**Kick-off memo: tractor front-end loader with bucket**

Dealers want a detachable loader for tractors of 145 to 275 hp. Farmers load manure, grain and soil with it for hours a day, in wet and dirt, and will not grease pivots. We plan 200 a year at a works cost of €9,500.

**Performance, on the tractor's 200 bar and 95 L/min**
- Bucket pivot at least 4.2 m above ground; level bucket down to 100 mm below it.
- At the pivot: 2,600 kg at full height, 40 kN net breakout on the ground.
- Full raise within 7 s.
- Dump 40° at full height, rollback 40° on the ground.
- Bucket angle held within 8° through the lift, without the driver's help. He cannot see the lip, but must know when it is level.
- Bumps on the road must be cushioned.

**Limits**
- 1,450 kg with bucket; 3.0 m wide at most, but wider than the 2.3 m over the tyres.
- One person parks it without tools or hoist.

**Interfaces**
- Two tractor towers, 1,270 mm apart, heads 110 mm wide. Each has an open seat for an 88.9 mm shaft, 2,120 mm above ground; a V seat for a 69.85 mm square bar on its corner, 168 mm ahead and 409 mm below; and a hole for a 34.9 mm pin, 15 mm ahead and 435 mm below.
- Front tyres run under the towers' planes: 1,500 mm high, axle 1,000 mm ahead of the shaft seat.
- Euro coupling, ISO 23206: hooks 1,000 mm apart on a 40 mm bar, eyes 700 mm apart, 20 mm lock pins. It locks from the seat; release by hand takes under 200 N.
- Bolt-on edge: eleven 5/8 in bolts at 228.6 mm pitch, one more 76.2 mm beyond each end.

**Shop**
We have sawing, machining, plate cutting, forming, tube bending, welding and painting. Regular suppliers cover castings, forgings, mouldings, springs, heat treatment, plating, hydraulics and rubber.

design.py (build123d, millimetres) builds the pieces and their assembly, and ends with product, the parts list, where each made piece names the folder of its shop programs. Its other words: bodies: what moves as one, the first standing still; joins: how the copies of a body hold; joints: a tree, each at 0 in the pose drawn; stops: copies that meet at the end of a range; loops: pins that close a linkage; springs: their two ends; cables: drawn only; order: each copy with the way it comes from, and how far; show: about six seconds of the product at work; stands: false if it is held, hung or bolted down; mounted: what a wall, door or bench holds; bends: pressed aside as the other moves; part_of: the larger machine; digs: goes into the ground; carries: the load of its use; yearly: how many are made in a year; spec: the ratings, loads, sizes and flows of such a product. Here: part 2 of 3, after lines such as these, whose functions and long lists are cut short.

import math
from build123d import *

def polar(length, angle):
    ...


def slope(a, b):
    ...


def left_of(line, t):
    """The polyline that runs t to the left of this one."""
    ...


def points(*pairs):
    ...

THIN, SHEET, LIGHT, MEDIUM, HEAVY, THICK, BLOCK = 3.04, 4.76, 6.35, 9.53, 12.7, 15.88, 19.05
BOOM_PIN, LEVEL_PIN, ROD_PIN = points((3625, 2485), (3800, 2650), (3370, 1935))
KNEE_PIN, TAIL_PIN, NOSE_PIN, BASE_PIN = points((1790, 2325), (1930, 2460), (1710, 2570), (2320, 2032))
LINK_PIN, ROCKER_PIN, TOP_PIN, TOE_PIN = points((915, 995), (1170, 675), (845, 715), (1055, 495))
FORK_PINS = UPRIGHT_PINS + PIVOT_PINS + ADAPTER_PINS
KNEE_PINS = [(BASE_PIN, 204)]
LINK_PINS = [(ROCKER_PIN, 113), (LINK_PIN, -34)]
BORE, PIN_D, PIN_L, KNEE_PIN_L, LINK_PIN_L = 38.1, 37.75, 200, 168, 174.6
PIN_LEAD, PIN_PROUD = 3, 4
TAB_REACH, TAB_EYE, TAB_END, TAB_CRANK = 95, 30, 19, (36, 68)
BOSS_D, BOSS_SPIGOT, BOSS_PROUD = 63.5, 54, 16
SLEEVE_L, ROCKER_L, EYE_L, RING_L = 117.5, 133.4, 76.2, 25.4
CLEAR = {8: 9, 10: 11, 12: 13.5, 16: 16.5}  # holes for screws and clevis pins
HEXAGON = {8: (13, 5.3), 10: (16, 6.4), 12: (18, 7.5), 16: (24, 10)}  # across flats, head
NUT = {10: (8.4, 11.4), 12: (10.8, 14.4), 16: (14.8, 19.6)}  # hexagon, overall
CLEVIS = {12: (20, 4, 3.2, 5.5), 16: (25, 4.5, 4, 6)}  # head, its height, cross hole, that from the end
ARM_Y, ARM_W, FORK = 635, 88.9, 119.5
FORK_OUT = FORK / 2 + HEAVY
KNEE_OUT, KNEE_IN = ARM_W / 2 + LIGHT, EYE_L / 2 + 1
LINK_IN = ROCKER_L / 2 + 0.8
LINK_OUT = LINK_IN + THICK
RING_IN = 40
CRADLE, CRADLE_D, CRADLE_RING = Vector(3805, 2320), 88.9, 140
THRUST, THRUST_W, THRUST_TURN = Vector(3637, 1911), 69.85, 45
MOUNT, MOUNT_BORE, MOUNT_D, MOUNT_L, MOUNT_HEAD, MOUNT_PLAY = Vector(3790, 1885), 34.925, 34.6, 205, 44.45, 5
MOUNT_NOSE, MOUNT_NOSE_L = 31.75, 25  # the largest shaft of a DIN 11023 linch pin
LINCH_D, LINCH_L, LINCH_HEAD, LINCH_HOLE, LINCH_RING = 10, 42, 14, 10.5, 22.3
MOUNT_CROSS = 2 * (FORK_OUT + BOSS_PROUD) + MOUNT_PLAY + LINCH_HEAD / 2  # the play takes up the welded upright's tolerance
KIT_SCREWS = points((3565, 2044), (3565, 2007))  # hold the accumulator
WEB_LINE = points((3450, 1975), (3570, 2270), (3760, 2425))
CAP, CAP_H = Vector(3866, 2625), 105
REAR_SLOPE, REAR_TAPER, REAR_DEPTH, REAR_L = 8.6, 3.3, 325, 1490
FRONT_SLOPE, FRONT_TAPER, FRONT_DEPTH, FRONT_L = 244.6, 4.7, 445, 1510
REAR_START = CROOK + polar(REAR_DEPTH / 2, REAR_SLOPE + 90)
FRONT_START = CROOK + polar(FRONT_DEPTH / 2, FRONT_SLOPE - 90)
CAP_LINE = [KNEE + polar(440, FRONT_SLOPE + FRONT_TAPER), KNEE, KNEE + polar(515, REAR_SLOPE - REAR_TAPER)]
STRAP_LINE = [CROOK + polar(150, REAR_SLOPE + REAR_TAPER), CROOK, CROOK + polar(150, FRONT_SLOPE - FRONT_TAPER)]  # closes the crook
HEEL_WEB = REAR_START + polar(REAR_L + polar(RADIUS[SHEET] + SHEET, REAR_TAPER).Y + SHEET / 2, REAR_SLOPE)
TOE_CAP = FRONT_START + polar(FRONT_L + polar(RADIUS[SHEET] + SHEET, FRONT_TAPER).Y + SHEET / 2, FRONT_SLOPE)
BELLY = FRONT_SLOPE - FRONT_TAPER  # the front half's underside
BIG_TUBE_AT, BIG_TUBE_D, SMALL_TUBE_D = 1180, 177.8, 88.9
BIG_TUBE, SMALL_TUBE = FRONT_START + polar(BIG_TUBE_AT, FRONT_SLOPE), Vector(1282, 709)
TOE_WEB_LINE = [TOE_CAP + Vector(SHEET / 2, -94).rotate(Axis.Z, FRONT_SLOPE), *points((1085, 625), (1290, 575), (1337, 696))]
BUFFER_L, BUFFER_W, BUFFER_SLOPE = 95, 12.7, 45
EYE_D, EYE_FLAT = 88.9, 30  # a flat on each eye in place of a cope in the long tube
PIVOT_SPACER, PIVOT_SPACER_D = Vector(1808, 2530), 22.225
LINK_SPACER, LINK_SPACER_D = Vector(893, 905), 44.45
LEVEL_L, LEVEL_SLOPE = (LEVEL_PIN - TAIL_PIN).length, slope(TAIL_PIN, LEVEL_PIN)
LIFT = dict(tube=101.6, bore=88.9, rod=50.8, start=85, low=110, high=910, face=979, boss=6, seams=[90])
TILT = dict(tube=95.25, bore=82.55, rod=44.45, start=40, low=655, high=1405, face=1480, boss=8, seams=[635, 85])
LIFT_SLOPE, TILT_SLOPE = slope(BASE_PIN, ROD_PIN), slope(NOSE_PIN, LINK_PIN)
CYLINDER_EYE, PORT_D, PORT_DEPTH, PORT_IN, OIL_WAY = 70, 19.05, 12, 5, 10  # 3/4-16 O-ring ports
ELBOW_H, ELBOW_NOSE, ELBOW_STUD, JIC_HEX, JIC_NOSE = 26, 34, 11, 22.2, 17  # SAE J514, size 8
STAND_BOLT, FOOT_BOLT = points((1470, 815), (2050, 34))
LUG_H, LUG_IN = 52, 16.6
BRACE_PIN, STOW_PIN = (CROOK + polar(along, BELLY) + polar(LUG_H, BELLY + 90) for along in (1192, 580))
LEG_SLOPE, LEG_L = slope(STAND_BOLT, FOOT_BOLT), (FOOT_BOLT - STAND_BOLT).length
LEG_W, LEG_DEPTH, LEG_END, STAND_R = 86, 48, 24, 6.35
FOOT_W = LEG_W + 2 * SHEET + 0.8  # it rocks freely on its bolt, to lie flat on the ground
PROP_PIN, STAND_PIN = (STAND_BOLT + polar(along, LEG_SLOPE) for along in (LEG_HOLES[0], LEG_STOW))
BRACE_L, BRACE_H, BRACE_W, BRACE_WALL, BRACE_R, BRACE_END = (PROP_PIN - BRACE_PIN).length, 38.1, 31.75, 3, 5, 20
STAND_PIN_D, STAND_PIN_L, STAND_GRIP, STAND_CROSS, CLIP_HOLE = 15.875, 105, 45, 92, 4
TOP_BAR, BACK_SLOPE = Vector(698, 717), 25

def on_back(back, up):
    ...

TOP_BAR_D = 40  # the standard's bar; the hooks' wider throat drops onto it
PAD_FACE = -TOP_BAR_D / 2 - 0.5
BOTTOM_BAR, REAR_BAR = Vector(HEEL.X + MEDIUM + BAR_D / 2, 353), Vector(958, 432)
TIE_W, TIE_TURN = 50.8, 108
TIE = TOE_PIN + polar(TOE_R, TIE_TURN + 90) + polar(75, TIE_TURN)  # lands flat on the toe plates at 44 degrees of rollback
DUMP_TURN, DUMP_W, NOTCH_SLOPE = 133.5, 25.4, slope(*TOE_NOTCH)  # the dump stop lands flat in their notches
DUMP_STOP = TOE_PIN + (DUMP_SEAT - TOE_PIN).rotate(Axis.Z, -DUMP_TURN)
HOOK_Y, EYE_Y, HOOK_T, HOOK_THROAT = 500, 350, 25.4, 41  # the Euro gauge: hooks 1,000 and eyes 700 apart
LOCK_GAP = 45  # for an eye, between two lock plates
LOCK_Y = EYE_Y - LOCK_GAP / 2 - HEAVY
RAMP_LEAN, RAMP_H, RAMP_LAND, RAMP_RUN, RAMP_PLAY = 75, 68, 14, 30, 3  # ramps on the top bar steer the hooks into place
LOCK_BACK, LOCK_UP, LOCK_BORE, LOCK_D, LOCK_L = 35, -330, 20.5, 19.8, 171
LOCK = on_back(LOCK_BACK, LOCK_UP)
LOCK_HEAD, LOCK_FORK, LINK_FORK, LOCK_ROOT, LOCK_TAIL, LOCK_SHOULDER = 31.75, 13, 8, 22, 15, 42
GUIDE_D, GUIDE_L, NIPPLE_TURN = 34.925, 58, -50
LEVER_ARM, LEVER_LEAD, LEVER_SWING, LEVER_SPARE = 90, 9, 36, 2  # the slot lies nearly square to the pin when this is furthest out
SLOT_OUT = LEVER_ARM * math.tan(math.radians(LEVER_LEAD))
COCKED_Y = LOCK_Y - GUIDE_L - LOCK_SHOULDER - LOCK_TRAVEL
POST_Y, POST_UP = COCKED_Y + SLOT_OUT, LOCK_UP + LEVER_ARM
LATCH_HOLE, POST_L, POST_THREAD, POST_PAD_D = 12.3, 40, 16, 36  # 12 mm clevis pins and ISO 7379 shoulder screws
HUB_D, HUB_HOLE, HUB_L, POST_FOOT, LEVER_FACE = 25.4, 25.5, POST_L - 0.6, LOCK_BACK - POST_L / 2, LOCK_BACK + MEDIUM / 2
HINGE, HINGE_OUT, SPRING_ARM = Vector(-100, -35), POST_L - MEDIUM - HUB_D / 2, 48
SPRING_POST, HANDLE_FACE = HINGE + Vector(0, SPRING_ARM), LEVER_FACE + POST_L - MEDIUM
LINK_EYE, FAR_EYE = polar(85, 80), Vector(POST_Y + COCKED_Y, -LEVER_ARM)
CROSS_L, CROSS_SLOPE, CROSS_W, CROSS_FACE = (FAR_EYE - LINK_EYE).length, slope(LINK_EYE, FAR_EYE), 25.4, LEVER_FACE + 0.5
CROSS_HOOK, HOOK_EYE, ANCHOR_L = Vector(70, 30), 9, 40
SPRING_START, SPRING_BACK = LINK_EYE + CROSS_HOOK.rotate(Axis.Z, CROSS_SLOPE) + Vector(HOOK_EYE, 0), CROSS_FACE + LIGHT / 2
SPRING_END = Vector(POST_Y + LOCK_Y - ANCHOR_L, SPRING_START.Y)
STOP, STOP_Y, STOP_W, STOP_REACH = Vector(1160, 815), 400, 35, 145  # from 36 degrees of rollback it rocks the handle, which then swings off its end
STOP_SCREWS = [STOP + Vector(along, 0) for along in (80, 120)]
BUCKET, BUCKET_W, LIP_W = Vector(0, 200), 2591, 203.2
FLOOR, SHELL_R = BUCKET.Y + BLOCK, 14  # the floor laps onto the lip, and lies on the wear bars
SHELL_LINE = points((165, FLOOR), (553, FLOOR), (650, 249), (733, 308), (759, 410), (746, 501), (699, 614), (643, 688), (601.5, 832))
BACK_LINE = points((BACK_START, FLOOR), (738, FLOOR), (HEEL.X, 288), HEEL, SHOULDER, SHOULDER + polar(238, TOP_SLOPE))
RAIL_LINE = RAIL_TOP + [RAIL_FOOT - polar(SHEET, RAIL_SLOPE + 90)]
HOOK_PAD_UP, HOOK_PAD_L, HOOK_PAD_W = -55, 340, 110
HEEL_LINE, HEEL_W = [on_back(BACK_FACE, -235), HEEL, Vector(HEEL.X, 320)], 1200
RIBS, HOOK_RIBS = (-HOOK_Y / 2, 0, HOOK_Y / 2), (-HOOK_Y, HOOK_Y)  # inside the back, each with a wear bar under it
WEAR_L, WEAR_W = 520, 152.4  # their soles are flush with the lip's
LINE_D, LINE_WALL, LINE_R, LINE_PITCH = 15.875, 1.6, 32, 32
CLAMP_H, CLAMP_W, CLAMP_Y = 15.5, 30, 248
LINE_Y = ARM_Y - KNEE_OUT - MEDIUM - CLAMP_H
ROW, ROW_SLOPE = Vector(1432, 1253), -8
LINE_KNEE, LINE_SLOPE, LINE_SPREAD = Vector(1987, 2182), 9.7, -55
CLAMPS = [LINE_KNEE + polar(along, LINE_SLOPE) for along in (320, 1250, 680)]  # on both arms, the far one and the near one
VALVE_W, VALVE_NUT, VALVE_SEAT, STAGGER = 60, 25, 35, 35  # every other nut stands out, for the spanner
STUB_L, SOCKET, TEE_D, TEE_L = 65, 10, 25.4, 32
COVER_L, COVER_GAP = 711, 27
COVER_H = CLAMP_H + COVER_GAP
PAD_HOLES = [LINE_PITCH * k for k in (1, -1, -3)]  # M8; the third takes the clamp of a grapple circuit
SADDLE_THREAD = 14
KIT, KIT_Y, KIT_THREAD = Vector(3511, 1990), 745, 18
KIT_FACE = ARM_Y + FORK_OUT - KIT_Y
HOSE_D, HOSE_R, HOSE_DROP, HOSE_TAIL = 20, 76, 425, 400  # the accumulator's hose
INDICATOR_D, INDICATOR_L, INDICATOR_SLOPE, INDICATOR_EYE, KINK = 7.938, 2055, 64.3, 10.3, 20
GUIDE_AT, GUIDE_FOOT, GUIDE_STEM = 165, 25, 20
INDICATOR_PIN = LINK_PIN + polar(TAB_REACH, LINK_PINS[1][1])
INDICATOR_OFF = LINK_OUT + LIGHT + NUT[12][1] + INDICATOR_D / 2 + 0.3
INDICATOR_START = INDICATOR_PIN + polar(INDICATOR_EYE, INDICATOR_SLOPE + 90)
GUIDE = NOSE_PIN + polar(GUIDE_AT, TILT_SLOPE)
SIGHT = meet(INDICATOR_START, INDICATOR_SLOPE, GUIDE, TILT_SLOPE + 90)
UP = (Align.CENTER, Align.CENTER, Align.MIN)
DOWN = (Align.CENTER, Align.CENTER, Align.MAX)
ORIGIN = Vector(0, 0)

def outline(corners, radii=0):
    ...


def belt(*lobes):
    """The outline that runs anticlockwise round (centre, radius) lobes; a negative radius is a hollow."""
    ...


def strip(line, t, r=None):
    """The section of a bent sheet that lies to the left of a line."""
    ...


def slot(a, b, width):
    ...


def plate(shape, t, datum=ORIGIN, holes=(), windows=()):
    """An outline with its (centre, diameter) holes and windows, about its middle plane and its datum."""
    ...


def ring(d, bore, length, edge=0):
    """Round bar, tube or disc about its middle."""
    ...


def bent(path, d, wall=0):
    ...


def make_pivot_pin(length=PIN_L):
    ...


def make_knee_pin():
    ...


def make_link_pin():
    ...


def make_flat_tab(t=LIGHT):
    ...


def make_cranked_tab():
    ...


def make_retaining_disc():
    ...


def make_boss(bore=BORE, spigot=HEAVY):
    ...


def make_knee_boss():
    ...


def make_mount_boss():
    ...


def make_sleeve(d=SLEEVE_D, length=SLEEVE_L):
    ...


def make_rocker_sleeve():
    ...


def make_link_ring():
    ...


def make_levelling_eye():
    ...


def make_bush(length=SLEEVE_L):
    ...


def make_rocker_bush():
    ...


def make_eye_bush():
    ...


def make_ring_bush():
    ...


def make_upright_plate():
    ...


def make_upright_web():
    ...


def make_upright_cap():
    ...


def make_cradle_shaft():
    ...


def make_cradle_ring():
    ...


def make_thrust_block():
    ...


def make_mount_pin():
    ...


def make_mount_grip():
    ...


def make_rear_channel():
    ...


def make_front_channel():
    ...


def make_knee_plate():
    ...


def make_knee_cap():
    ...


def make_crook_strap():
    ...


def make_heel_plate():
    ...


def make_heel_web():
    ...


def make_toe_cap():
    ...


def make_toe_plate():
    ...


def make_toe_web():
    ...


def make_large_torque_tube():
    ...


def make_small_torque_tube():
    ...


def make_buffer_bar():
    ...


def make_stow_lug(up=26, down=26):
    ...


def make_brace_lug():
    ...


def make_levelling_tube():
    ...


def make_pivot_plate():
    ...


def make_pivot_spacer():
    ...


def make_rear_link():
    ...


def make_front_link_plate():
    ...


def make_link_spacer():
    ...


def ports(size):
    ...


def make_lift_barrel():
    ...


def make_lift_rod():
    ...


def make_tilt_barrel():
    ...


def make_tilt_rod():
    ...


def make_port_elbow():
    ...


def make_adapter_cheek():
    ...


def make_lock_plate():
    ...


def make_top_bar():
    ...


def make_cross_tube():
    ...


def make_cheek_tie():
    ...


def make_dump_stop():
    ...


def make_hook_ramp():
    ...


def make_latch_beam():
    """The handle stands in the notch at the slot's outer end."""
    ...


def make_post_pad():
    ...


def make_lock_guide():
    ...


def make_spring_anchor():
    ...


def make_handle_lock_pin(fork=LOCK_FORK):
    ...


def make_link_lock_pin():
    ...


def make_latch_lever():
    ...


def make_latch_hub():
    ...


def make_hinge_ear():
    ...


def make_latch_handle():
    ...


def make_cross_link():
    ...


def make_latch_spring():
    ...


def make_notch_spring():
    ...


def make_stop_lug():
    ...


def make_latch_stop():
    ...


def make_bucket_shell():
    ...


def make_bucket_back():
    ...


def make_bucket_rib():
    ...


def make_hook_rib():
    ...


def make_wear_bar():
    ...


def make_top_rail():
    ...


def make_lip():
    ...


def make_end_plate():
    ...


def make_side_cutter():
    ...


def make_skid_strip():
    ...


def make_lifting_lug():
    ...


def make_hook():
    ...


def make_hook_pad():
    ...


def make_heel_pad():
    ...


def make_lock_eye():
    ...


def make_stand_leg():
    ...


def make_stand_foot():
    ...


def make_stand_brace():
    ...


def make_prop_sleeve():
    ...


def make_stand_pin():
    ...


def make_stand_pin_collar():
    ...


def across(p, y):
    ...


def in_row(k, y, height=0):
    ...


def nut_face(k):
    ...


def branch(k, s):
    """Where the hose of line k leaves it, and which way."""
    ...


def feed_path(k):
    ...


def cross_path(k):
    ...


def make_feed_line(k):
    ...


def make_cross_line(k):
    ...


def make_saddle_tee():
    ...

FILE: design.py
def make_tube_end():
    with BuildPart() as end:
        with BuildSketch(Plane.XY.offset(-SOCKET)):
            RegularPolygon(JIC_HEX / 2, 6, major_radius=False)
        extrude(amount=SOCKET + 3)
        Cylinder(PORT_D / 2, JIC_NOSE + 3, align=UP)
        Hole(OIL_WAY / 2)
        Cylinder(LINE_D / 2 + 0.05, SOCKET, align=DOWN, mode=Mode.SUBTRACT)
    return end.part

def make_relief_block():
    with BuildPart() as block:
        Box(4 * LINE_PITCH, 38, VALVE_W)
        with BuildSketch(Plane.ZX):  # two relief cartridges
            with GridLocations(0, LINE_PITCH, 1, 2):
                RegularPolygon(11, 6, major_radius=False)
        extrude(amount=36)
        for k in range(4):
            for s in (-1, 1):
                mouth = Plane(((k - 1.5) * LINE_PITCH, 0, s * nut_face(k)), x_dir=(1, 0, 0), z_dir=(0, 0, s))
                with BuildSketch(mouth):  # tube nut
                    RegularPolygon(12.7, 6, major_radius=False)
                extrude(amount=-VALVE_NUT)
                with Locations(mouth):
                    Cylinder(PORT_D / 2, nut_face(k), align=DOWN)
                    CounterBoreHole(6, LINE_D / 2, VALVE_SEAT, nut_face(k))
    return block.part


def make_line_clamp():
    with BuildPart() as half:
        Box(2 * LINE_PITCH - 1, CLAMP_W, CLAMP_H, align=UP)
        Hole(CLEAR[8] / 2)
        with GridLocations(LINE_PITCH, 0, 2, 1):
            Cylinder(LINE_D / 2, CLAMP_W, rotation=(90, 0, 0), mode=Mode.SUBTRACT)
    return half.part


def make_knee_pad(t=MEDIUM):
    return plate(slot((PAD_HOLES[0] + 12, 0), (PAD_HOLES[2], 0), CLAMP_W), t, holes=[((x, 0), 8) for x in PAD_HOLES])


def make_arm_pad():
    return make_knee_pad(THICK)


def make_line_saddle():
    tube = (BIG_TUBE - ROW).rotate(Axis.Z, -ROW_SLOPE)
    with BuildPart() as saddle:
        add(plate(outline([(-50, -CLAMP_H), (-50, -90), (50, -90), (50, -CLAMP_H)]), BLOCK, holes=[(tube, BIG_TUBE_D)]))
        with Locations([Location((x, -CLAMP_H, 0), (-90, 0, 0)) for x in PAD_HOLES[:2]]):
            Hole(4, SADDLE_THREAD)  # M8
    return saddle.part


def make_cover_spacer():
    return ring(19.05, 19.05 - 2 * SHEET, COVER_GAP)


def make_cover():
    line = points((115, COVER_H), (-58, COVER_H), Vector(-58, COVER_H) + polar(135, 248))
    line = left_of(line, -THIN)
    with BuildPart() as cover:
        add(plate(strip(line, THIN), COVER_L))
        fillet([e for e in cover.edges() if abs(e.length - THIN) < 0.01 and abs(e.center().Z) > COVER_L / 2 - 1 and (e.center().X > 110 or e.center().Y < -50)], 20)
        with BuildSketch(Plane.ZX.offset(COVER_H)):
            with GridLocations(2 * CLAMP_Y, 2 * LINE_PITCH, 2, 2):
                SlotOverall(30, CLEAR[8])
        extrude(amount=THIN, mode=Mode.SUBTRACT)
        with Locations(Plane(line[1] + polar(50, 248) + Vector(0, 0, 45 - COVER_L / 2), z_dir=polar(1, 158))):
            Hole(CLEAR[8] / 2, THIN)
    return cover.part


# Accumulator kit, bought; y points away from the upright
def make_accumulator():
    with BuildPart() as kit:
        with Locations((-20, KIT_FACE, 0)):
            Box(110, 75, 75, align=(Align.MIN, Align.MIN, Align.MIN))
        with Locations((55, 15, 125)):
            Sphere(50)
            Cylinder(15, 130)
        with Locations([Plane.XZ.offset(-KIT_FACE).shift_origin(across(p - KIT, KIT_FACE)) for p in KIT_SCREWS]):
            Hole(5, KIT_THREAD)
        Cylinder(HOSE_D / 2, 12, align=UP, mode=Mode.SUBTRACT)
    return kit.part


def make_accumulator_hose():
    with BuildLine() as path:
        Line((0, 0, 12), (0, 0, -HOSE_DROP))
        ThreePointArc((0, 0, -HOSE_DROP), (HOSE_R, 0, -HOSE_DROP - HOSE_R), (2 * HOSE_R, 0, -HOSE_DROP))
        ThreePointArc((2 * HOSE_R, 0, -HOSE_DROP), (3 * HOSE_R, 0, HOSE_R - HOSE_DROP), (4 * HOSE_R, 0, -HOSE_DROP))
        Line((4 * HOSE_R, 0, -HOSE_DROP), (4 * HOSE_R, 0, -HOSE_DROP - HOSE_TAIL))
    return bent(path.wires()[0], HOSE_D, 4)


def make_accumulator_tee():
    with BuildPart() as tee:
        Cylinder(12.5, 65, align=UP)  # ferrule
        with BuildSketch():
            RegularPolygon(13.5, 6, major_radius=False)
        extrude(amount=25, both=True)
        with Locations((-20, 0, -15)):
            Cylinder(11, 45, rotation=(0, 90, 0))
        with Locations((-40, 0, -25)):
            Box(24, 24, 45)
            Cylinder(PORT_D / 2, 90)
            Hole(OIL_WAY / 2)
        Cylinder(HOSE_D / 2, 65, align=UP, mode=Mode.SUBTRACT)
    return tee.part


# Level indicator
def indicator_path():
    kink = (SIGHT - INDICATOR_START).length - 20
    with BuildLine() as path:
        CenterArc((1, -INDICATOR_EYE), INDICATOR_EYE, 340, -70)  # the eye is closed in a second stroke
        Line((1, -2 * INDICATOR_EYE), (0, -2 * INDICATOR_EYE))
        CenterArc((0, -INDICATOR_EYE), INDICATOR_EYE, 270, -180)
        FilletPolyline((0, 0), (kink - 190, 0), (kink - 95, 0, -KINK), (kink, 0), (INDICATOR_L, 0), radius=20)
    return path.wires()[0]


def make_indicator_rod():
    return bent(indicator_path(), INDICATOR_D)


def make_indicator_guide():
    r, side = TILT["tube"] / 2, (SIGHT - GUIDE).length
    left, right, low, high = -GUIDE_FOOT / 2, side + 18, r + GUIDE_STEM, INDICATOR_OFF + 15
    with BuildPart() as guide:
        with BuildSketch(Plane.XZ):
            add(strip(points((0, r + GUIDE_STEM), (0, r), (40, r)), THIN))
        extrude(amount=GUIDE_FOOT / 2, both=True)
        with BuildSketch(Plane.YZ):
            add(outline([(left, low), (right, low), (right, high), (left, high)], [0, 10, 10, 10]))
            add(slot((side, INDICATOR_OFF), (side, INDICATOR_OFF - KINK), INDICATOR_D + 1), mode=Mode.SUBTRACT)
        extrude(amount=THIN)
    return guide.part


def make_band_clamp():
    r = TILT["tube"] / 2

    def loop(t):
        return belt((ORIGIN, r + t), ((r + THIN - 0.5, 0.5 - GUIDE_FOOT / 2), t + 0.75), ((r + THIN - 0.5, GUIDE_FOOT / 2 - 0.5), t + 0.75))

    with BuildPart() as band:
        add(plate(loop(0.8), HEAVY, windows=[loop(0)]))
        with Locations((0, r + 5.5)):
            Box(24, 10, HEAVY)  # worm housing
    return band.part

# Fasteners
def make_screw(d, length):
    with BuildPart() as screw:
        with BuildSketch():
            RegularPolygon(HEXAGON[d][0] / 2, 6, major_radius=False)
        extrude(amount=HEXAGON[d][1])
        Cylinder(d / 2, length, align=DOWN)
    return screw.part


def make_locknut(d):
    with BuildPart() as nut:
        with BuildSketch():
            RegularPolygon(HEXAGON[d][0] / 2, 6, major_radius=False)
        extrude(amount=NUT[d][0])
        Cylinder(0.45 * HEXAGON[d][0], NUT[d][1], align=UP)
        Hole(d / 2)
    return nut.part


def make_clevis_pin(d, length):
    head, height, hole, end = CLEVIS[d]
    with BuildPart() as pin:
        Cylinder(head / 2, height, align=UP)
        Cylinder(d / 2, length, align=DOWN)
        with Locations(Plane.YZ.shift_origin((0, 0, end - length))):
            Hole(hole / 2)
    return pin.part

def make_shoulder_screw():
    with BuildPart() as screw:
        with BuildSketch(Plane.XZ):
            Polygon((0, -POST_THREAD), (5, -POST_THREAD), (5, -3), (3.95, -3), (3.95, 0), (6, 0), (6, POST_L), (9, POST_L),
                    (9, POST_L + 8), (0, POST_L + 8), align=None)
        revolve(axis=Axis.Z)
        with BuildSketch(Plane.XY.offset(POST_L + 8)):
            RegularPolygon(3, 6, major_radius=False)
        extrude(amount=-4.9, mode=Mode.SUBTRACT)
    return screw.part


def make_grease_nipple():
    with BuildPart() as nipple:
        with BuildSketch(Plane.XZ):
            Polygon((1, -5.5), (3, -5.5), (3, 3), (2.45, 4.4), (2.45, 5.8), (3.25, 6.8), (3.25, 7.9), (1.6, 10.5), (0, 10.5), (0, 9), (1, 9), align=None)
        revolve(axis=Axis.Z)
        with BuildSketch():
            RegularPolygon(3.5, 6, major_radius=False)
            Circle(1, mode=Mode.SUBTRACT)
        extrude(amount=3)
    return nipple.part


def make_r_clip(d, pin, length):
    grip, loop, bend, y = (pin + d) / 2 + 0.05, 2.4 * d, 2 * d, 3.2 * d
    x = math.sqrt((grip + bend) ** 2 - y ** 2)
    back = -x - math.sqrt((bend + loop) ** 2 - (y - loop) ** 2)
    f, g = loop / (loop + bend), grip / (grip + bend)
    with BuildLine() as wire:
        Line((length + back - loop - d / 2, 0), (back, 0))
        a = TangentArc((back, 0), (back + f * (-x - back), loop + f * (y - loop)), tangent=(-1, 0))
        b = TangentArc(a @ 1, (-g * x, g * y), tangent=a % 1)
        c = TangentArc(b @ 1, (g * x, g * y), tangent=b % 1)
        TangentArc(c @ 1, (x + 0.77 * bend, y - 0.64 * bend), tangent=c % 1)
    return bent(wire.wires()[0], d)


def make_split_pin():
    leg = [(11, 6), (6.4, 0.75), (-6.5, 0.75), (-9, 2.4), (-12, 2.4)]
    with BuildLine() as wire:
        FilletPolyline(leg + [(x, -y) for x, y in leg[::-1]], radius=1.2)
    return bent(wire.wires()[0], 1.4)


def make_linch_pin():
    with BuildPart() as pin:
        with Locations(Plane.YZ.offset(MOUNT_NOSE / 2)):
            Box(LINCH_HEAD, LINCH_HEAD, 10, align=UP)
            Cylinder(LINCH_D / 2, LINCH_L, align=DOWN)
    return pin.part


def make_linch_ring():
    """Snapped down over the end of the mount pin, which runs along z."""
    with BuildPart() as hoop:
        with Locations(Location((MOUNT_NOSE / 2 + 5, 0, 0), (0, -9, 0)) * Pos(-LINCH_RING, 0, 0)):
            Torus(LINCH_RING, 1.7)
        add(make_linch_pin(), mode=Mode.SUBTRACT)
    return hoop.part


# Placing. Side -1 is the near arm, 1 the far one; face 1 is its outer face, -1 its inner.
SIDES, FACES = (-1, 1), (1, -1)
LINES = ("Rollback", "Dump", "Lowering", "Raising")


def at(p, y=0, turn=0, way=-1):
    """At a point of the side view, with x turned in that view and z across the loader."""
    return Location(Plane(across(p, y), x_dir=across(polar(1, turn), 0), z_dir=(0, way, 0)))


def on_arm(p, s, off=0, turn=0, face=1):
    """So far from the middle of an arm toward one of its faces, with z pointing that way."""
    return at(p, s * (ARM_Y + face * off), turn, s * face)


def both(piece, *places):
    """A copy on the near arm and one on the far arm, for each place."""
    return [on_arm(p, s, *rest) * piece for p, *rest in places for s in SIDES]


def pair(p, off, turn=0):
    return [(p, off, turn, face) for face in FACES]


def sides(piece, p, off=0, turn=0):
    """As both, for plates: all copies lie the same way up. With off, there is one at each face."""
    return [at(p, s * (ARM_Y + face * off), turn) * piece for face in (FACES if off else [0]) for s in SIDES]


def ends(piece, p, y, turn=0):
    return [at(p, s * y, turn) * piece for s in SIDES]


def in_latch(p, back, turn=0):
    """At a place of the latch, with z square to the bucket's back and x across the loader."""
    origin = across(on_back(back, POST_UP + p.Y), p.X - POST_Y)
    return Location(Plane(origin, x_dir=(0, 1, 0), z_dir=across(polar(1, BACK_SLOPE), 0))) * Rot(0, 0, turn)


def port_places(s):
    lift = at(BASE_PIN, s * ARM_Y, LIFT_SLOPE) * Location((0, LIFT["tube"] / 2 + LIFT["boss"], 0), (-90, 0, 0))
    tilt = on_arm(NOSE_PIN, s, 0, TILT_SLOPE, -1) * Pos(0, 0, TILT["tube"] / 2 + TILT["boss"])
    return [top * Location((x, 0, 0), turn) for top, size in ((lift, LIFT), (tilt, TILT)) for x, turn in zip(ports(size), (0, 180))]


def line_end(path):
    return Plane(across(ROW, 0) + path @ 1, x_dir=(path % 1).cross(path % 0 + Vector(0, 0, 0.01)).normalized(), z_dir=path % 1)


def tab_screw(p, turn):
    return p + polar(TAB_REACH, turn)


def clamp_place(p, s, row):
    return at(p + polar(row * LINE_PITCH, LINE_SLOPE - 90), s * LINE_Y, LINE_SLOPE - 90, -s)


def row_place(row, y, height=0):
    return Location(Plane(in_row(1.5 + row, y, height), x_dir=across(polar(1, ROW_SLOPE), 0), z_dir=across(polar(1, ROW_SLOPE + 90), 0)))


ARM_CLAMPS = [clamp_place(p, 1, row) for p in CLAMPS[:2] for row in (-1, 1)] + [clamp_place(p, -1, 1) for p in CLAMPS[::2]]
ROW_CLAMPS = [row_place(row, s * CLAMP_Y) for row in (-1, 1) for s in SIDES]
LINE_ENDS = [line_end(path(k)) for path in (feed_path, cross_path) for k in range(4)]
HINGE_AT, HANDLE_Y, EAR_OUT = on_back(LEVER_FACE + HINGE_OUT, POST_UP + HINGE.Y), HINGE.X - POST_Y, POST_L / 2 + SHEET
LATCH_PINS = [*[(in_latch(p, LOCK_BACK + LOCK_HEAD / 2), 40) for p in (Vector(SLOT_OUT, -LEVER_ARM), FAR_EYE)],
              (in_latch(LINK_EYE, CROSS_FACE + LIGHT), 25), (at(HINGE_AT, HANDLE_Y + EAR_OUT, BACK_SLOPE, 1), 60)]  # each with its length
RAMP_FOOT = across(TOP_BAR + polar(TOP_BAR_D / 2, RAMP_LEAN), 0)
GUIDES = [at(LOCK, s * (LOCK_Y - GUIDE_L / 2), NIPPLE_TURN) for s in SIDES]
MOUNT_FACE, LUG_OUT = FORK_OUT + BOSS_PROUD, LUG_IN + LIGHT
PIN_TOP, LINK_PIN_TOP = BOSS_PROUD + SHEET + PIN_PROUD, LINK_OUT + LIGHT + 1
DISC_FACE = LINK_PIN_L - LINK_PIN_TOP + SHEET
TABS = [(p, FORK_OUT, turn) for p, turn in FORK_PINS] + [(p, KNEE_OUT, turn) for p, turn in KNEE_PINS]
KIT_PLACE = Pos(across(KIT, KIT_Y))
HOSE_PLACE = KIT_PLACE * Rot(0, 0, 135)

if __name__ == "__main__":
    link_screw, nut = make_screw(12, 40), make_locknut(12)
    clamp, elbow = make_line_clamp(), make_port_elbow()
    assembly = Compound(children=[
        *sides(make_upright_plate(), BOOM_PIN, (FORK + HEAVY) / 2),  # Upright plate
        *sides(make_upright_web(), WEB_LINE[0]),  # Upright web
        *[place * Rot(90, 0, 0) * make_upright_cap() for place in sides(Location(), CAP, turn=90)],  # Upright cap
        *sides(make_cradle_shaft(), CRADLE),  # Cradle shaft
        *sides(make_cradle_ring(), CRADLE, FORK_OUT + LIGHT / 2),  # Cradle ring
        *sides(make_thrust_block(), THRUST, turn=THRUST_TURN),  # Thrust block
        *both(make_mount_boss(), *pair(MOUNT, FORK_OUT)),  # Mount boss
        *both(make_mount_pin(), (MOUNT, MOUNT_FACE)),  # Mount pin
        *[place * Rot(90, 0, 0) * make_mount_grip() for place in both(Location(), (MOUNT, MOUNT_FACE + HEAVY))],  # Mount grip
        *both(make_linch_pin(), (MOUNT, MOUNT_FACE - MOUNT_CROSS)),  # Linch pin
        *both(make_linch_ring(), (MOUNT, MOUNT_FACE - MOUNT_CROSS)),  # Linch ring
        *both(make_boss(), *[place for p, _ in FORK_PINS for place in pair(p, FORK_OUT)]),  # Boss
        *both(make_rear_channel(), *pair(REAR_START, ARM_W / 2, REAR_SLOPE)),  # Rear channel
        *both(make_front_channel(), *pair(FRONT_START, ARM_W / 2, FRONT_SLOPE)),  # Front channel
        *sides(make_knee_plate(), KNEE_PIN, (ARM_W + LIGHT) / 2),  # Knee plate
        *sides(make_knee_cap(), CAP_LINE[0]),  # Knee cap
        *sides(make_crook_strap(), STRAP_LINE[0]),  # Crook strap
        *both(make_knee_boss(), *pair(BASE_PIN, KNEE_OUT)),  # Knee boss
        *sides(make_heel_plate(), BOOM_PIN, (ARM_W + MEDIUM) / 2),  # Heel plate
        *[place * Rot(90, 0, 0) * make_heel_web() for place in sides(Location(), HEEL_WEB, turn=REAR_SLOPE + 90)],  # Heel web
        *[place * Rot(90, 0, 0) * make_toe_cap() for place in sides(Location(), TOE_CAP, turn=FRONT_SLOPE + 90)],  # Toe cap
        *sides(make_toe_plate(), TOE_PIN, (ARM_W + HEAVY) / 2),  # Toe plate
        *sides(make_toe_web(), TOE_WEB_LINE[0]),  # Toe web
        *both(make_sleeve(), (BOOM_PIN,), (KNEE_PIN,), (TOE_PIN,), (TOP_PIN,)),  # Sleeve
        *both(make_rocker_sleeve(), (ROCKER_PIN,)),  # Rocker sleeve
        *sides(make_brace_lug(), BRACE_PIN, LUG_IN + LIGHT / 2, BELLY),  # Brace lug
        *sides(make_stow_lug(), STOW_PIN, LUG_IN + LIGHT / 2, BELLY),  # Stow lug
        at(BIG_TUBE) * make_large_torque_tube(),  # Large torque tube-1
        at(SMALL_TUBE) * make_small_torque_tube(),  # Small torque tube-1
        at(SMALL_TUBE - polar((SMALL_TUBE_D + BUFFER_W) / 2, BUFFER_SLOPE), 0, BUFFER_SLOPE) * make_buffer_bar(),  # Buffer bar-1
        at(SMALL_TUBE, -STOP_Y - MEDIUM / 2) * make_stop_lug(),  # Stop lug-1
        *ends(make_line_saddle(), ROW, CLAMP_Y, ROW_SLOPE),  # Line saddle
        *both(make_knee_pad(), (CLAMPS[0], KNEE_OUT + MEDIUM / 2, LINE_SLOPE - 90, -1)),  # Knee pad
        *[on_arm(p, s, (ARM_W + THICK) / 2, LINE_SLOPE - 90, -1) * make_arm_pad() for p, s in zip(CLAMPS[:0:-1], SIDES)],  # Arm pad
        *sides(make_levelling_tube(), TAIL_PIN + polar(EYE_FLAT, LEVEL_SLOPE), turn=LEVEL_SLOPE),  # Levelling tube
        *both(make_levelling_eye(), (LEVEL_PIN, 0, LEVEL_SLOPE + 180), (TAIL_PIN, 0, LEVEL_SLOPE)),  # Levelling eye
        *sides(make_pivot_plate(), KNEE_PIN, (FORK + HEAVY) / 2),  # Pivot plate
        *sides(make_pivot_spacer(), PIVOT_SPACER),  # Pivot spacer
        *sides(make_rear_link(), ROCKER_PIN, LINK_IN + THICK / 2),  # Rear link
        *sides(make_front_link_plate(), TOP_PIN, (ARM_W + HEAVY) / 2),  # Front link plate
        *both(make_link_ring(), *pair(LINK_PIN, RING_IN + RING_L / 2)),  # Link ring
        *sides(make_link_spacer(), LINK_SPACER),  # Link spacer
        *both(make_bush(), *[(p,) for p, _ in FORK_PINS]),  # Bush
        *both(make_rocker_bush(), (ROCKER_PIN,)),  # Rocker bush
        *both(make_eye_bush(), (BASE_PIN,), (LINK_PIN,)),  # Eye bush
        *both(make_ring_bush(), *pair(LINK_PIN, RING_IN + RING_L / 2)),  # Ring bush
        *both(make_pivot_pin(), *[(p, FORK_OUT + PIN_TOP) for p, _ in FORK_PINS]),  # Pivot pin
        *both(make_knee_pin(), (BASE_PIN, KNEE_OUT + PIN_TOP)),  # Knee pin
        *both(make_link_pin(), *[(p, LINK_PIN_TOP, 0, -1) for p, _ in LINK_PINS]),  # Link pin
        *both(make_cranked_tab(), *TABS),  # Cranked tab
        *both(make_flat_tab(), *[(p, LINK_OUT + LIGHT / 2, turn, -1) for p, turn in LINK_PINS]),  # Flat tab
        *both(make_retaining_disc(), *[(p, DISC_FACE - SHEET / 2) for p, _ in LINK_PINS]),  # Retaining disc
        *both(make_screw(10, 20), *[(p, DISC_FACE) for p, _ in LINK_PINS]),  # Disc screw
        *both(make_screw(12, 35), *[(tab_screw(p, turn), -FORK / 2, 0, -1) for p, turn in FORK_PINS]),  # Tab screw
        *both(make_screw(12, 30), (tab_screw(*KNEE_PINS[0]), -ARM_W / 2, 0, -1)),  # Knee screw
        *both(link_screw, (tab_screw(*LINK_PINS[0]), -LINK_IN)),  # Link screw
        on_arm(INDICATOR_PIN, -1, -LINK_IN) * link_screw,  # Link screw
        on_arm(INDICATOR_PIN, 1, -LINK_IN) * make_screw(12, 65),  # Indicator screw-1
        *both(nut, *[(tab_screw(p, turn), off + SHEET) for p, off, turn in TABS]),  # Tab nut
        *both(nut, *[(tab_screw(*pin), LINK_OUT + LIGHT, 0, -1) for pin in LINK_PINS]),  # Tab nut
        on_arm(INDICATOR_PIN, 1, INDICATOR_OFF + INDICATOR_D / 2 + 0.3, 0, -1) * nut,  # Indicator nut-1
        *sides(make_lift_barrel(), BASE_PIN, turn=LIFT_SLOPE),  # Lift cylinder barrel
        *sides(make_lift_rod(), BASE_PIN, turn=LIFT_SLOPE),  # Lift cylinder rod
        *both(make_tilt_barrel(), (NOSE_PIN, 0, TILT_SLOPE, -1)),  # Bucket cylinder barrel
        *both(make_tilt_rod(), (NOSE_PIN, 0, TILT_SLOPE, -1)),  # Bucket cylinder rod
        *[port_places(s)[k] * elbow for k in range(4) for s in SIDES],  # Port elbow
        *sides(make_adapter_cheek(), TOE_PIN, (FORK + HEAVY) / 2),  # Adapter cheek
        *[copy for y in (0, HEAVY + LOCK_GAP) for copy in ends(make_lock_plate(), TOP_BAR, LOCK_Y + HEAVY / 2 + y)],  # Lock plate
        at(TOP_BAR) * make_top_bar(),  # Top bar-1
        *[at(p) * make_cross_tube() for p in (BOTTOM_BAR, REAR_BAR)],  # Cross tube
        *sides(make_cheek_tie(), TIE, turn=TIE_TURN),  # Cheek tie
        *sides(make_dump_stop(), DUMP_STOP, turn=NOTCH_SLOPE - DUMP_TURN),  # Dump stop
        *[Plane(RAMP_FOOT, (0, s, 0), across(polar(s, RAMP_LEAN - 90), 0)) * make_hook_ramp() for s in SIDES],  # Hook ramp
        at(TOP_BAR, 0, BACK_SLOPE) * make_latch_beam(),  # Latch beam-1
        in_latch(ORIGIN, POST_FOOT - MEDIUM / 2) * make_post_pad(),  # Post pad-1
        *[place * make_lock_guide() for place in GUIDES],  # Lock guide
        *[place * Location((GUIDE_D / 2, 0, 0), (0, 90, 0)) * make_grease_nipple() for place in GUIDES],  # Grease nipple

        in_latch(SPRING_END + Vector(ANCHOR_L, 0), SPRING_BACK) * make_spring_anchor(),  # Spring anchor-1
        at(LOCK, -COCKED_Y, BACK_SLOPE) * make_handle_lock_pin(),  # Handle lock pin-1
        at(LOCK, COCKED_Y, BACK_SLOPE, 1) * make_link_lock_pin(),  # Link lock pin-1
        in_latch(ORIGIN, LOCK_BACK) * make_latch_lever(),  # Latch lever-1

        *[place * make_latch_hub() for place in (in_latch(ORIGIN, LOCK_BACK), at(HINGE_AT, HANDLE_Y))],  # Latch hub
        *[at(HINGE_AT, HANDLE_Y + s * (EAR_OUT - SHEET / 2), BACK_SLOPE) * make_hinge_ear() for s in SIDES],  # Hinge ear
        at(on_back(HANDLE_FACE + MEDIUM, POST_UP + HINGE.Y), HANDLE_Y, BACK_SLOPE) * make_latch_handle(),  # Latch handle-1
        in_latch(LINK_EYE, CROSS_FACE, CROSS_SLOPE) * make_cross_link(),  # Cross link-1
        *[place * make_clevis_pin(12, length) for place, length in LATCH_PINS[:2]],  # Latch clevis pin
        LATCH_PINS[2][0] * make_clevis_pin(12, LATCH_PINS[2][1]),  # Link clevis pin-1
        LATCH_PINS[3][0] * make_clevis_pin(12, LATCH_PINS[3][1]),  # Hinge pin-1
        *[place * Pos(0, 0, CLEVIS[12][3] - length) * make_split_pin() for place, length in LATCH_PINS],  # Split pin
        *[place * make_shoulder_screw() for place in (in_latch(ORIGIN, POST_FOOT), in_latch(SPRING_POST, LEVER_FACE))],  # Handle post
        in_latch(SPRING_START, SPRING_BACK) * Rot(0, 90, 0) * make_latch_spring(),  # Latch spring-1
        in_latch(SPRING_POST, LEVER_FACE) * make_notch_spring(),  # Notch spring-1
        Pos(across(STOP, -STOP_Y)) * make_latch_stop(),  # Latch stop-1
        *[at(p, LIGHT - STOP_Y, 0, 1) * make_screw(10, 30) for p in STOP_SCREWS],  # Stop screw
        *[at(p, -STOP_Y - MEDIUM) * make_locknut(10) for p in STOP_SCREWS],  # Stop nut
        at(SHELL_LINE[0]) * make_bucket_shell(),  # Bucket shell-1
        at(BACK_LINE[0]) * make_bucket_back(),  # Bucket back-1
        at(RAIL_LINE[0]) * make_top_rail(),  # Top rail-1
        *[at(BUCKET, y) * make_bucket_rib() for y in RIBS],  # Bucket rib
        *[at(BUCKET, y) * make_hook_rib() for y in HOOK_RIBS],  # Hook rib
        *[Pos(LIP_W + WEAR_L / 2, y, FLOOR - BLOCK / 2) * make_wear_bar() for y in RIBS + HOOK_RIBS],  # Wear bar
        Pos(across(BUCKET, 0)) * make_lip(),  # Lip-1
        *ends(make_end_plate(), BUCKET, (BUCKET_W - SHEET) / 2),  # End plate
        *ends(make_side_cutter(), BUCKET, (BUCKET_W + MEDIUM) / 2),  # Side cutter
        *ends(make_skid_strip(), BUCKET, (BUCKET_W + MEDIUM) / 2),  # Skid strip
        at(BUCKET) * make_lifting_lug(),  # Lifting lug-1
        *[place * Rot(90, 0, 0) * make_hook_pad() for place in ends(Location(), on_back(PAD_FACE - MEDIUM / 2, HOOK_PAD_UP), HOOK_Y, BACK_SLOPE + 90)],  # Hook pad
        at(HEEL_LINE[0]) * make_heel_pad(),  # Heel pad-1
        *ends(make_hook(), TOP_BAR, HOOK_Y, BACK_SLOPE),  # Hook
        *ends(make_lock_eye(), LOCK, EYE_Y),  # Lock eye
        *sides(make_stand_leg(), STAND_BOLT, turn=LEG_SLOPE),  # Stand leg
        *sides(make_stand_foot(), FOOT_BOLT),  # Stand foot
        *[place * Pos(-BRACE_END, 0) * make_stand_brace() for place in sides(Location(), BRACE_PIN, turn=slope(BRACE_PIN, PROP_PIN))],  # Stand brace
        *sides(make_prop_sleeve(), PROP_PIN),  # Prop sleeve
        *both(make_screw(16, 140), (STAND_BOLT, ARM_W / 2 + HEAVY)),  # Leg bolt
        *both(make_screw(16, 120), (FOOT_BOLT, FOOT_W / 2)),  # Foot bolt
        *both(make_locknut(16), (STAND_BOLT, ARM_W / 2 + HEAVY, 0, -1), (FOOT_BOLT, FOOT_W / 2, 0, -1)),  # Stand nut
        *both(make_clevis_pin(16, 60), (BRACE_PIN, LUG_OUT, BELLY)),  # Brace pin
        *sides(Pos(0, 0, LEG_W / 2) * make_clevis_pin(16, 100), PROP_PIN, turn=LEG_SLOPE),  # Prop pin
        *both(make_stand_pin(), (STAND_PIN, LEG_W / 2, LEG_SLOPE)),  # Stand pin
        *both(make_stand_pin_collar(), (STAND_PIN, (LEG_W + SHEET) / 2)),  # Stand pin collar
        *both(make_r_clip(3.2, 16, 60), (BRACE_PIN, LUG_OUT - 60 + CLEVIS[16][3], BELLY), (STAND_PIN, LEG_W / 2 - STAND_CROSS, LEG_SLOPE)),  # Stand clip
        *sides(Pos(0, 0, LEG_W / 2 - 100 + CLEVIS[16][3]) * make_r_clip(3.2, 16, 60), PROP_PIN, turn=LEG_SLOPE),  # Stand clip
        Pos(across(ROW, 0)) * make_feed_line(0),  # Rollback feed line-1
        Pos(across(ROW, 0)) * make_feed_line(1),  # Dump feed line-1
        Pos(across(ROW, 0)) * make_feed_line(2),  # Lowering feed line-1
        Pos(across(ROW, 0)) * make_feed_line(3),  # Raising feed line-1
        Pos(across(ROW, 0)) * make_cross_line(0),  # Rollback cross line-1
        Pos(across(ROW, 0)) * make_cross_line(1),  # Dump cross line-1
        Pos(across(ROW, 0)) * make_cross_line(2),  # Lowering cross line-1
        Pos(across(ROW, 0)) * make_cross_line(3),  # Raising cross line-1
        *[Plane(branch(k, 1)[0], (0, 1, 0) if k < 2 else across(polar(1, LINE_SLOPE), 0), branch(k, 1)[1]) * make_saddle_tee() for k in range(4)],  # Saddle tee
        *[place * make_tube_end() for place in LINE_ENDS],  # Tube end
        at(ROW, 0, ROW_SLOPE) * make_relief_block(),  # Relief block-1
        *[place * Rot(flip, 0, 0) * clamp for place in ARM_CLAMPS + ROW_CLAMPS for flip in (180, 0)],  # Line clamp
        *[place * Pos(0, 0, CLAMP_H) * make_screw(8, 40) for place in ARM_CLAMPS],  # Clamp screw
        *[place * Pos(0, 0, CLAMP_H + COVER_GAP / 2) * make_cover_spacer() for place in ROW_CLAMPS],  # Cover spacer
        *[place * Pos(0, 0, COVER_H + THIN) * make_screw(8, 70) for place in ROW_CLAMPS],  # Cover screw
        at(ROW, 0, ROW_SLOPE) * make_cover(),  # Cover-1
        KIT_PLACE * make_accumulator(),  # Accumulator-1
        HOSE_PLACE * make_accumulator_hose(),  # Accumulator hose-1
        HOSE_PLACE * Pos(4 * HOSE_R, 0, -HOSE_DROP - HOSE_TAIL) * make_accumulator_tee(),  # Accumulator tee-1
        *[on_arm(p, 1, -FORK / 2, 0, -1) * make_screw(10, 25) for p in KIT_SCREWS],  # Accumulator screw
        at(INDICATOR_START, ARM_Y - INDICATOR_OFF, INDICATOR_SLOPE) * make_indicator_rod(),  # Indicator rod-1
        on_arm(GUIDE, 1, 0, TILT_SLOPE, -1) * make_indicator_guide(),  # Indicator guide-1
        on_arm(GUIDE, 1, 0, TILT_SLOPE, -1) * Location((25, 0, 0), (0, -90, 0)) * make_band_clamp(),  # Band clamp-1
    ])


# Pieces
PAINT, ZINC = "light grey paint", "zinc steel"
S355, S235, ALLOY = "structural steel S355", "mild steel S235", "alloy steel 42CrMo4"  # the alloy comes as quenched and tempered bar


def made(names, material, finish):
    return {name: {"folder": name.lower().replace(" ", "_"), "material": material, "finish": finish} for name in names.split(", ")}


def thread(male, d, pitch, start, end):
    return {"male": male, "d": d, "pitch": pitch, "from": start, "to": end}


def unit(name, finish, grams, material="steel", **more):
    return {"bought": name, "finish": finish, "material": material, "grams": grams, **more}


def port_threads(size, axis):
    top = size["tube"] / 2 + size["boss"]
    return [thread(False, PORT_D, 1.5875, Vector(x, 0) + axis * top, Vector(x, 0) + axis * (top - PORT_DEPTH)) for x in ports(size)]


LIFT_NAME = "hydraulic cylinder 88.9/50.8 x 774, cross-tube ends, 3/4-16 ports, 210 bar"
TILT_NAME = "hydraulic cylinder 82.55/44.45 x 600, cross-tube ends, 3/4-16 ports, 210 bar"
LINCH_NAME = "linch pin DIN 11023 10 x 42 with a square head and a 48 mm ring, for a 32 mm shaft"
KIT_NAME = "ride-control kit: nitrogen accumulator 0.5 l with shut-off block, hose and tee, 210 bar"
pieces = {
    **made("Upright plate, Upright web, Upright cap, Cradle shaft, Cradle ring, Thrust block, Mount boss, Boss, Rear channel, "
           "Front channel, Knee plate, Knee cap, Knee boss, Heel plate, Heel web, Toe plate, Toe web, Sleeve, Rocker sleeve, "
           "Brace lug, Stow lug, Large torque tube, Small torque tube, Buffer bar, Stop lug, Line saddle, Knee pad, Arm pad, Levelling tube, "
           "Levelling eye, Pivot plate, Pivot spacer, Rear link, Front link plate, Link ring, Link spacer, Adapter cheek, Lock plate, "
           "Top bar, Cross tube, Cheek tie, Latch beam, Lock guide, Spring anchor, Bucket shell, Bucket back, Top rail, End plate, "
           "Lifting lug, Hook pad, Heel pad, Hook, Lock eye, Bucket rib, Dump stop, Post pad, Stand leg, Stand foot, Stand brace, "
           "Prop sleeve, Crook strap, Toe cap, Hook ramp, Hook rib", S355, PAINT),
    **made("Latch lever, Latch hub, Hinge ear, Latch handle, Latch stop, Cover, Indicator rod", S235, PAINT),
    **made("Retaining disc, Cross link, Stand pin, Stand pin collar, Cover spacer, Indicator guide, Mount grip", S235, ZINC),
    **made(", ".join(f"{line} {run} line" for line in LINES for run in ("feed", "cross")), S235, PAINT),
    **made("Pivot pin, Knee pin, Link pin", ALLOY, "chrome"),
    **made("Cranked tab, Flat tab", S235, "chrome"),
    **made("Mount pin, Handle lock pin, Link lock pin", ALLOY, ZINC),
    **made("Bush, Rocker bush, Eye bush, Ring bush", "PA6", "black plastic"),
    **made("Latch spring, Notch spring", "stainless steel 304", "stainless steel"),
    **made("Lip, Side cutter, Skid strip, Wear bar", "wear steel 450 HB", PAINT),
    **{name: {"bought": size} for name, size in {
        "Tab screw": "ISO4017 M12x35", "Knee screw": "ISO4017 M12x30", "Link screw": "ISO4017 M12x40",
        "Indicator screw": "ISO4017 M12x65", "Tab nut": "ISO7040 M12", "Indicator nut": "ISO7040 M12",
        "Disc screw": "ISO4017 M10x20", "Accumulator screw": "ISO4017 M10x25", "Stop screw": "ISO4017 M10x30", "Stop nut": "ISO7040 M10",
        "Leg bolt": "ISO4017 M16x140", "Foot bolt": "ISO4017 M16x120", "Stand nut": "ISO7040 M16", "Clamp screw": "ISO4017 M8x40",
        "Cover screw": "ISO4017 M8x70"}.items()},
    "Lift cylinder barrel": unit(LIFT_NAME, PAINT, 19000, threads=port_threads(LIFT, Vector(0, 1, 0))),
    "Lift cylinder rod": unit(LIFT_NAME, "chrome", 17000),
    "Bucket cylinder barrel": unit(TILT_NAME, PAINT, 25000, threads=port_threads(TILT, Vector(0, 0, 1))),
    "Bucket cylinder rod": unit(TILT_NAME, "chrome", 14000),
    "Port elbow": unit("adjustable elbow SAE J514, 3/4-16 O-ring to JIC 8, 345 bar", ZINC, 130,
                       threads=[thread(True, PORT_D, 1.5875, (0, 0, 0), (0, 0, -ELBOW_STUD))]),
    "Saddle tee": unit("braze-on saddle tee, JIC 8 male branch, for 15.9 mm tube, 210 bar", ZINC, 110),
    "Tube end": unit("braze-on tube end, JIC 8 male, socket for 15.9 mm tube, 210 bar", ZINC, 50),
    "Relief block": unit("loader relief valve block: two cross-port reliefs whose surplus drains by a check valve into the lowering line, "
                         "bite-type tube nuts, 95 l/min, 210 bar", ZINC, 2400),
    "Line clamp": unit("twin clamp half for 15.9 mm tubes at 32 mm centres, steel-sleeved for M8", "black plastic", 18, "PP"),
    "Accumulator": unit(KIT_NAME, "black paint", 5200, threads=[
        thread(False, 10, 1.5, across(p - KIT, KIT_FACE), across(p - KIT, KIT_FACE + KIT_THREAD)) for p in KIT_SCREWS]),
    "Accumulator hose": unit(KIT_NAME, "black rubber", 600, "rubber NBR with wire braid"),
    "Accumulator tee": unit(KIT_NAME, ZINC, 420),
    "Band clamp": unit("worm-drive hose clamp 83 to 105 mm", "stainless steel", 35, "stainless steel", flexible=True),
    "Latch clevis pin": unit("clevis pin ISO2341 B 12 x 40, 3.2 mm cross hole, zinc-plated", ZINC, 45),
    "Link clevis pin": unit("clevis pin ISO2341 B 12 x 25, 3.2 mm cross hole, zinc-plated", ZINC, 32),
    "Hinge pin": unit("clevis pin ISO2341 B 12 x 60, 3.2 mm cross hole, zinc-plated", ZINC, 63),
    "Grease nipple": unit("straight ball-head grease nipple, M6 x 1, zinc-plated", ZINC, 3.1, threads=[thread(True, 6, 1, (0, 0, 0), (0, 0, -5.5))]),
    "Handle post": unit("shoulder screw 12 x 40, M10, ISO 7379, 12.9", "blackened steel", 58, threads=[thread(True, 10, 1.5, (0, 0, -3), (0, 0, -POST_THREAD))]),
    "Brace pin": unit("clevis pin ISO2341 B 16 x 60, 4 mm cross hole, zinc-plated", ZINC, 110),
    "Prop pin": unit("clevis pin ISO2341 B 16 x 100, 4 mm cross hole, zinc-plated", ZINC, 175),
    "Split pin": unit("split pin ISO1234 3.2 x 20, zinc-plated steel", ZINC, 0.8, "mild steel", flexible=True),
    "Stand clip": unit("R-clip 3.2 mm, for 12 to 16 mm pin, DIN11024, zinc-plated", ZINC, 9, "spring steel", flexible=True),
    "Linch pin": unit(LINCH_NAME, ZINC, 35, "mild steel"),
    "Linch ring": unit(LINCH_NAME, ZINC, 10, "spring steel"),
}

# Bodies, joins and the order of assembly
X, Y, Z = Vector(1, 0, 0), Vector(0, 1, 0), Vector(0, 0, 1)
SIDE_NAME = {-1: "near", 1: "far"}
joins, order, joints, loops, stops, cables = [], [], [], [], [], []
bodies = {"uprights": [], "boom": [], "adapter": [], "bucket": []}


def way(angle):
    return across(polar(1, angle), 0)


def copies(name, *numbers):
    return [f"{name}-{n}" for n in numbers or [1]]


def on_side(s):
    """Names the copies on one arm, by their place in the lines of the assembly."""
    return lambda name, *places: copies(name, *[2 * k + (s + 3) // 2 for k in places or [0]])


def put(names, start=None, travel=0, **more):
    return {"put": names, **({"from": start, "travel": travel} if travel else {}), **more}


def weld(names, start, travel, *onto):
    """A step that brings these copies and MIG-welds each to those named."""
    joins.extend([a, b, "weld"] for a in names for others in onto for b in others)
    return put(names, start, travel)


def press(bushes, seats, start, travel=ROCKER_L):
    joins.extend([a, b, "press"] for a, b in zip(bushes, seats))
    return put(bushes, start, travel)


def group(name, body, steps):
    """Builds these steps aside, as part of a body."""
    bodies.setdefault(body, []).extend(n for step in steps for n in step["put"] if n[0] != "@" and not any(n in b for b in bodies.values()))
    order.append({"group": name, "steps": steps})
    return ["@" + name]


def fit(body, names, start=None, travel=0, **more):
    bodies.setdefault(body, []).extend(n for n in names if n[0] != "@")
    order.append(put(names, start, travel, **more))


def fork(s, plates, pins):
    """Welds the bosses of these pins into a pair of plates, and stands the tabs' screws in their holes."""
    c = on_side(s)
    return [*[weld(c("Boss", *[2 * k + f for k in pins]), Y * s * face, 20, [plates[f]]) for f, face in enumerate(FACES)],
            put(c("Tab screw", *pins), Y * -s, 45)]


def pin_in(s, body, k, pin="Pivot pin", first=0, tab="Cranked tab", first_tab=0, face=1):
    c, out = on_side(s), Y * s * face
    shank = c(pin, k - first)
    fit(body, group(shank[0] + " with tab", body, [put(shank), weld(c(tab, k - first_tab), out, 20, shank)]), out, PIN_L + 10)
    fit(body, c("Tab nut", k), out, 50)


def build_upright(s):
    c, out = on_side(s), Y * s
    plates, shaft = c("Upright plate", 0, 1), c("Cradle shaft")
    steps = [put(plates[1:]), weld(c("Upright web") + c("Upright cap") + c("Thrust block") + shaft, out, 30, plates), put(plates[:1], out, 30)]
    steps += [weld(c("Cradle ring", f) + c("Mount boss", f), out * face, 20, [plates[f]]) for f, face in enumerate(FACES)]
    fit("uprights", group(SIDE_NAME[s] + " upright", "uprights", steps + fork(s, plates, (0, 1, 2))), X, 700 * (s > 0))
    pin, body = c("Mount pin"), SIDE_NAME[s] + " mount pin"
    fit(body, group(body, body, [put(pin), weld(c("Mount grip"), out, 20, pin)]), out, MOUNT_L)
    fit(SIDE_NAME[s] + " linch pin", c("Linch pin"), X, 60)
    fit(SIDE_NAME[s] + " linch pin", c("Linch ring"), -out, 25)  # it is hinged in the pin's head and snaps down

def build_arm(s):
    c, out = on_side(s), Y * s
    rear, front, cap, web = c("Rear channel", 0, 1), c("Front channel", 0, 1), c("Knee cap"), c("Toe web")
    steps = [put(rear[1:]), weld(rear[:1], out, 10, rear[1:]), weld(c("Heel web"), way(REAR_SLOPE), 10, rear),
             weld(cap, Z, 20, rear), weld(front[1:], -out, 50, cap), weld(front[:1], out, 50, cap, front[1:]), weld(c("Crook strap"), way(-55), 20, rear, front),
             weld(c("Toe cap"), way(FRONT_SLOPE), 10, front), weld(web, way(FRONT_SLOPE), 20, c("Toe cap"))]
    for f, face in enumerate(FACES):
        steps += [weld(c("Knee plate", f), out * face, 20, [rear[f], front[f]], cap, c("Crook strap")), weld(c("Heel plate", f), out * face, 20, [rear[f]]),
                  weld(c("Toe plate", f), out * face, 20, [front[f]], web), weld(c("Knee boss", f), out * face, 20, c("Knee plate", f)),
                  weld(c("Brace lug", f) + c("Stow lug", f), way(BELLY + 90), 20, [front[f]])]
    steps += [weld(c("Sleeve", 0), out, SLEEVE_L, c("Heel plate", 0, 1)), weld(c("Sleeve", 1), out, SLEEVE_L, c("Knee plate", 0, 1)),
              weld(c("Sleeve", 2) + c("Rocker sleeve"), out, ROCKER_L, c("Toe plate", 0, 1)), weld(c("Knee pad"), -out, 20, c("Knee plate", 1)),
              weld(c("Arm pad"), -out, 20, rear[1:])]
    return group(SIDE_NAME[s] + " arm", "boom", steps)
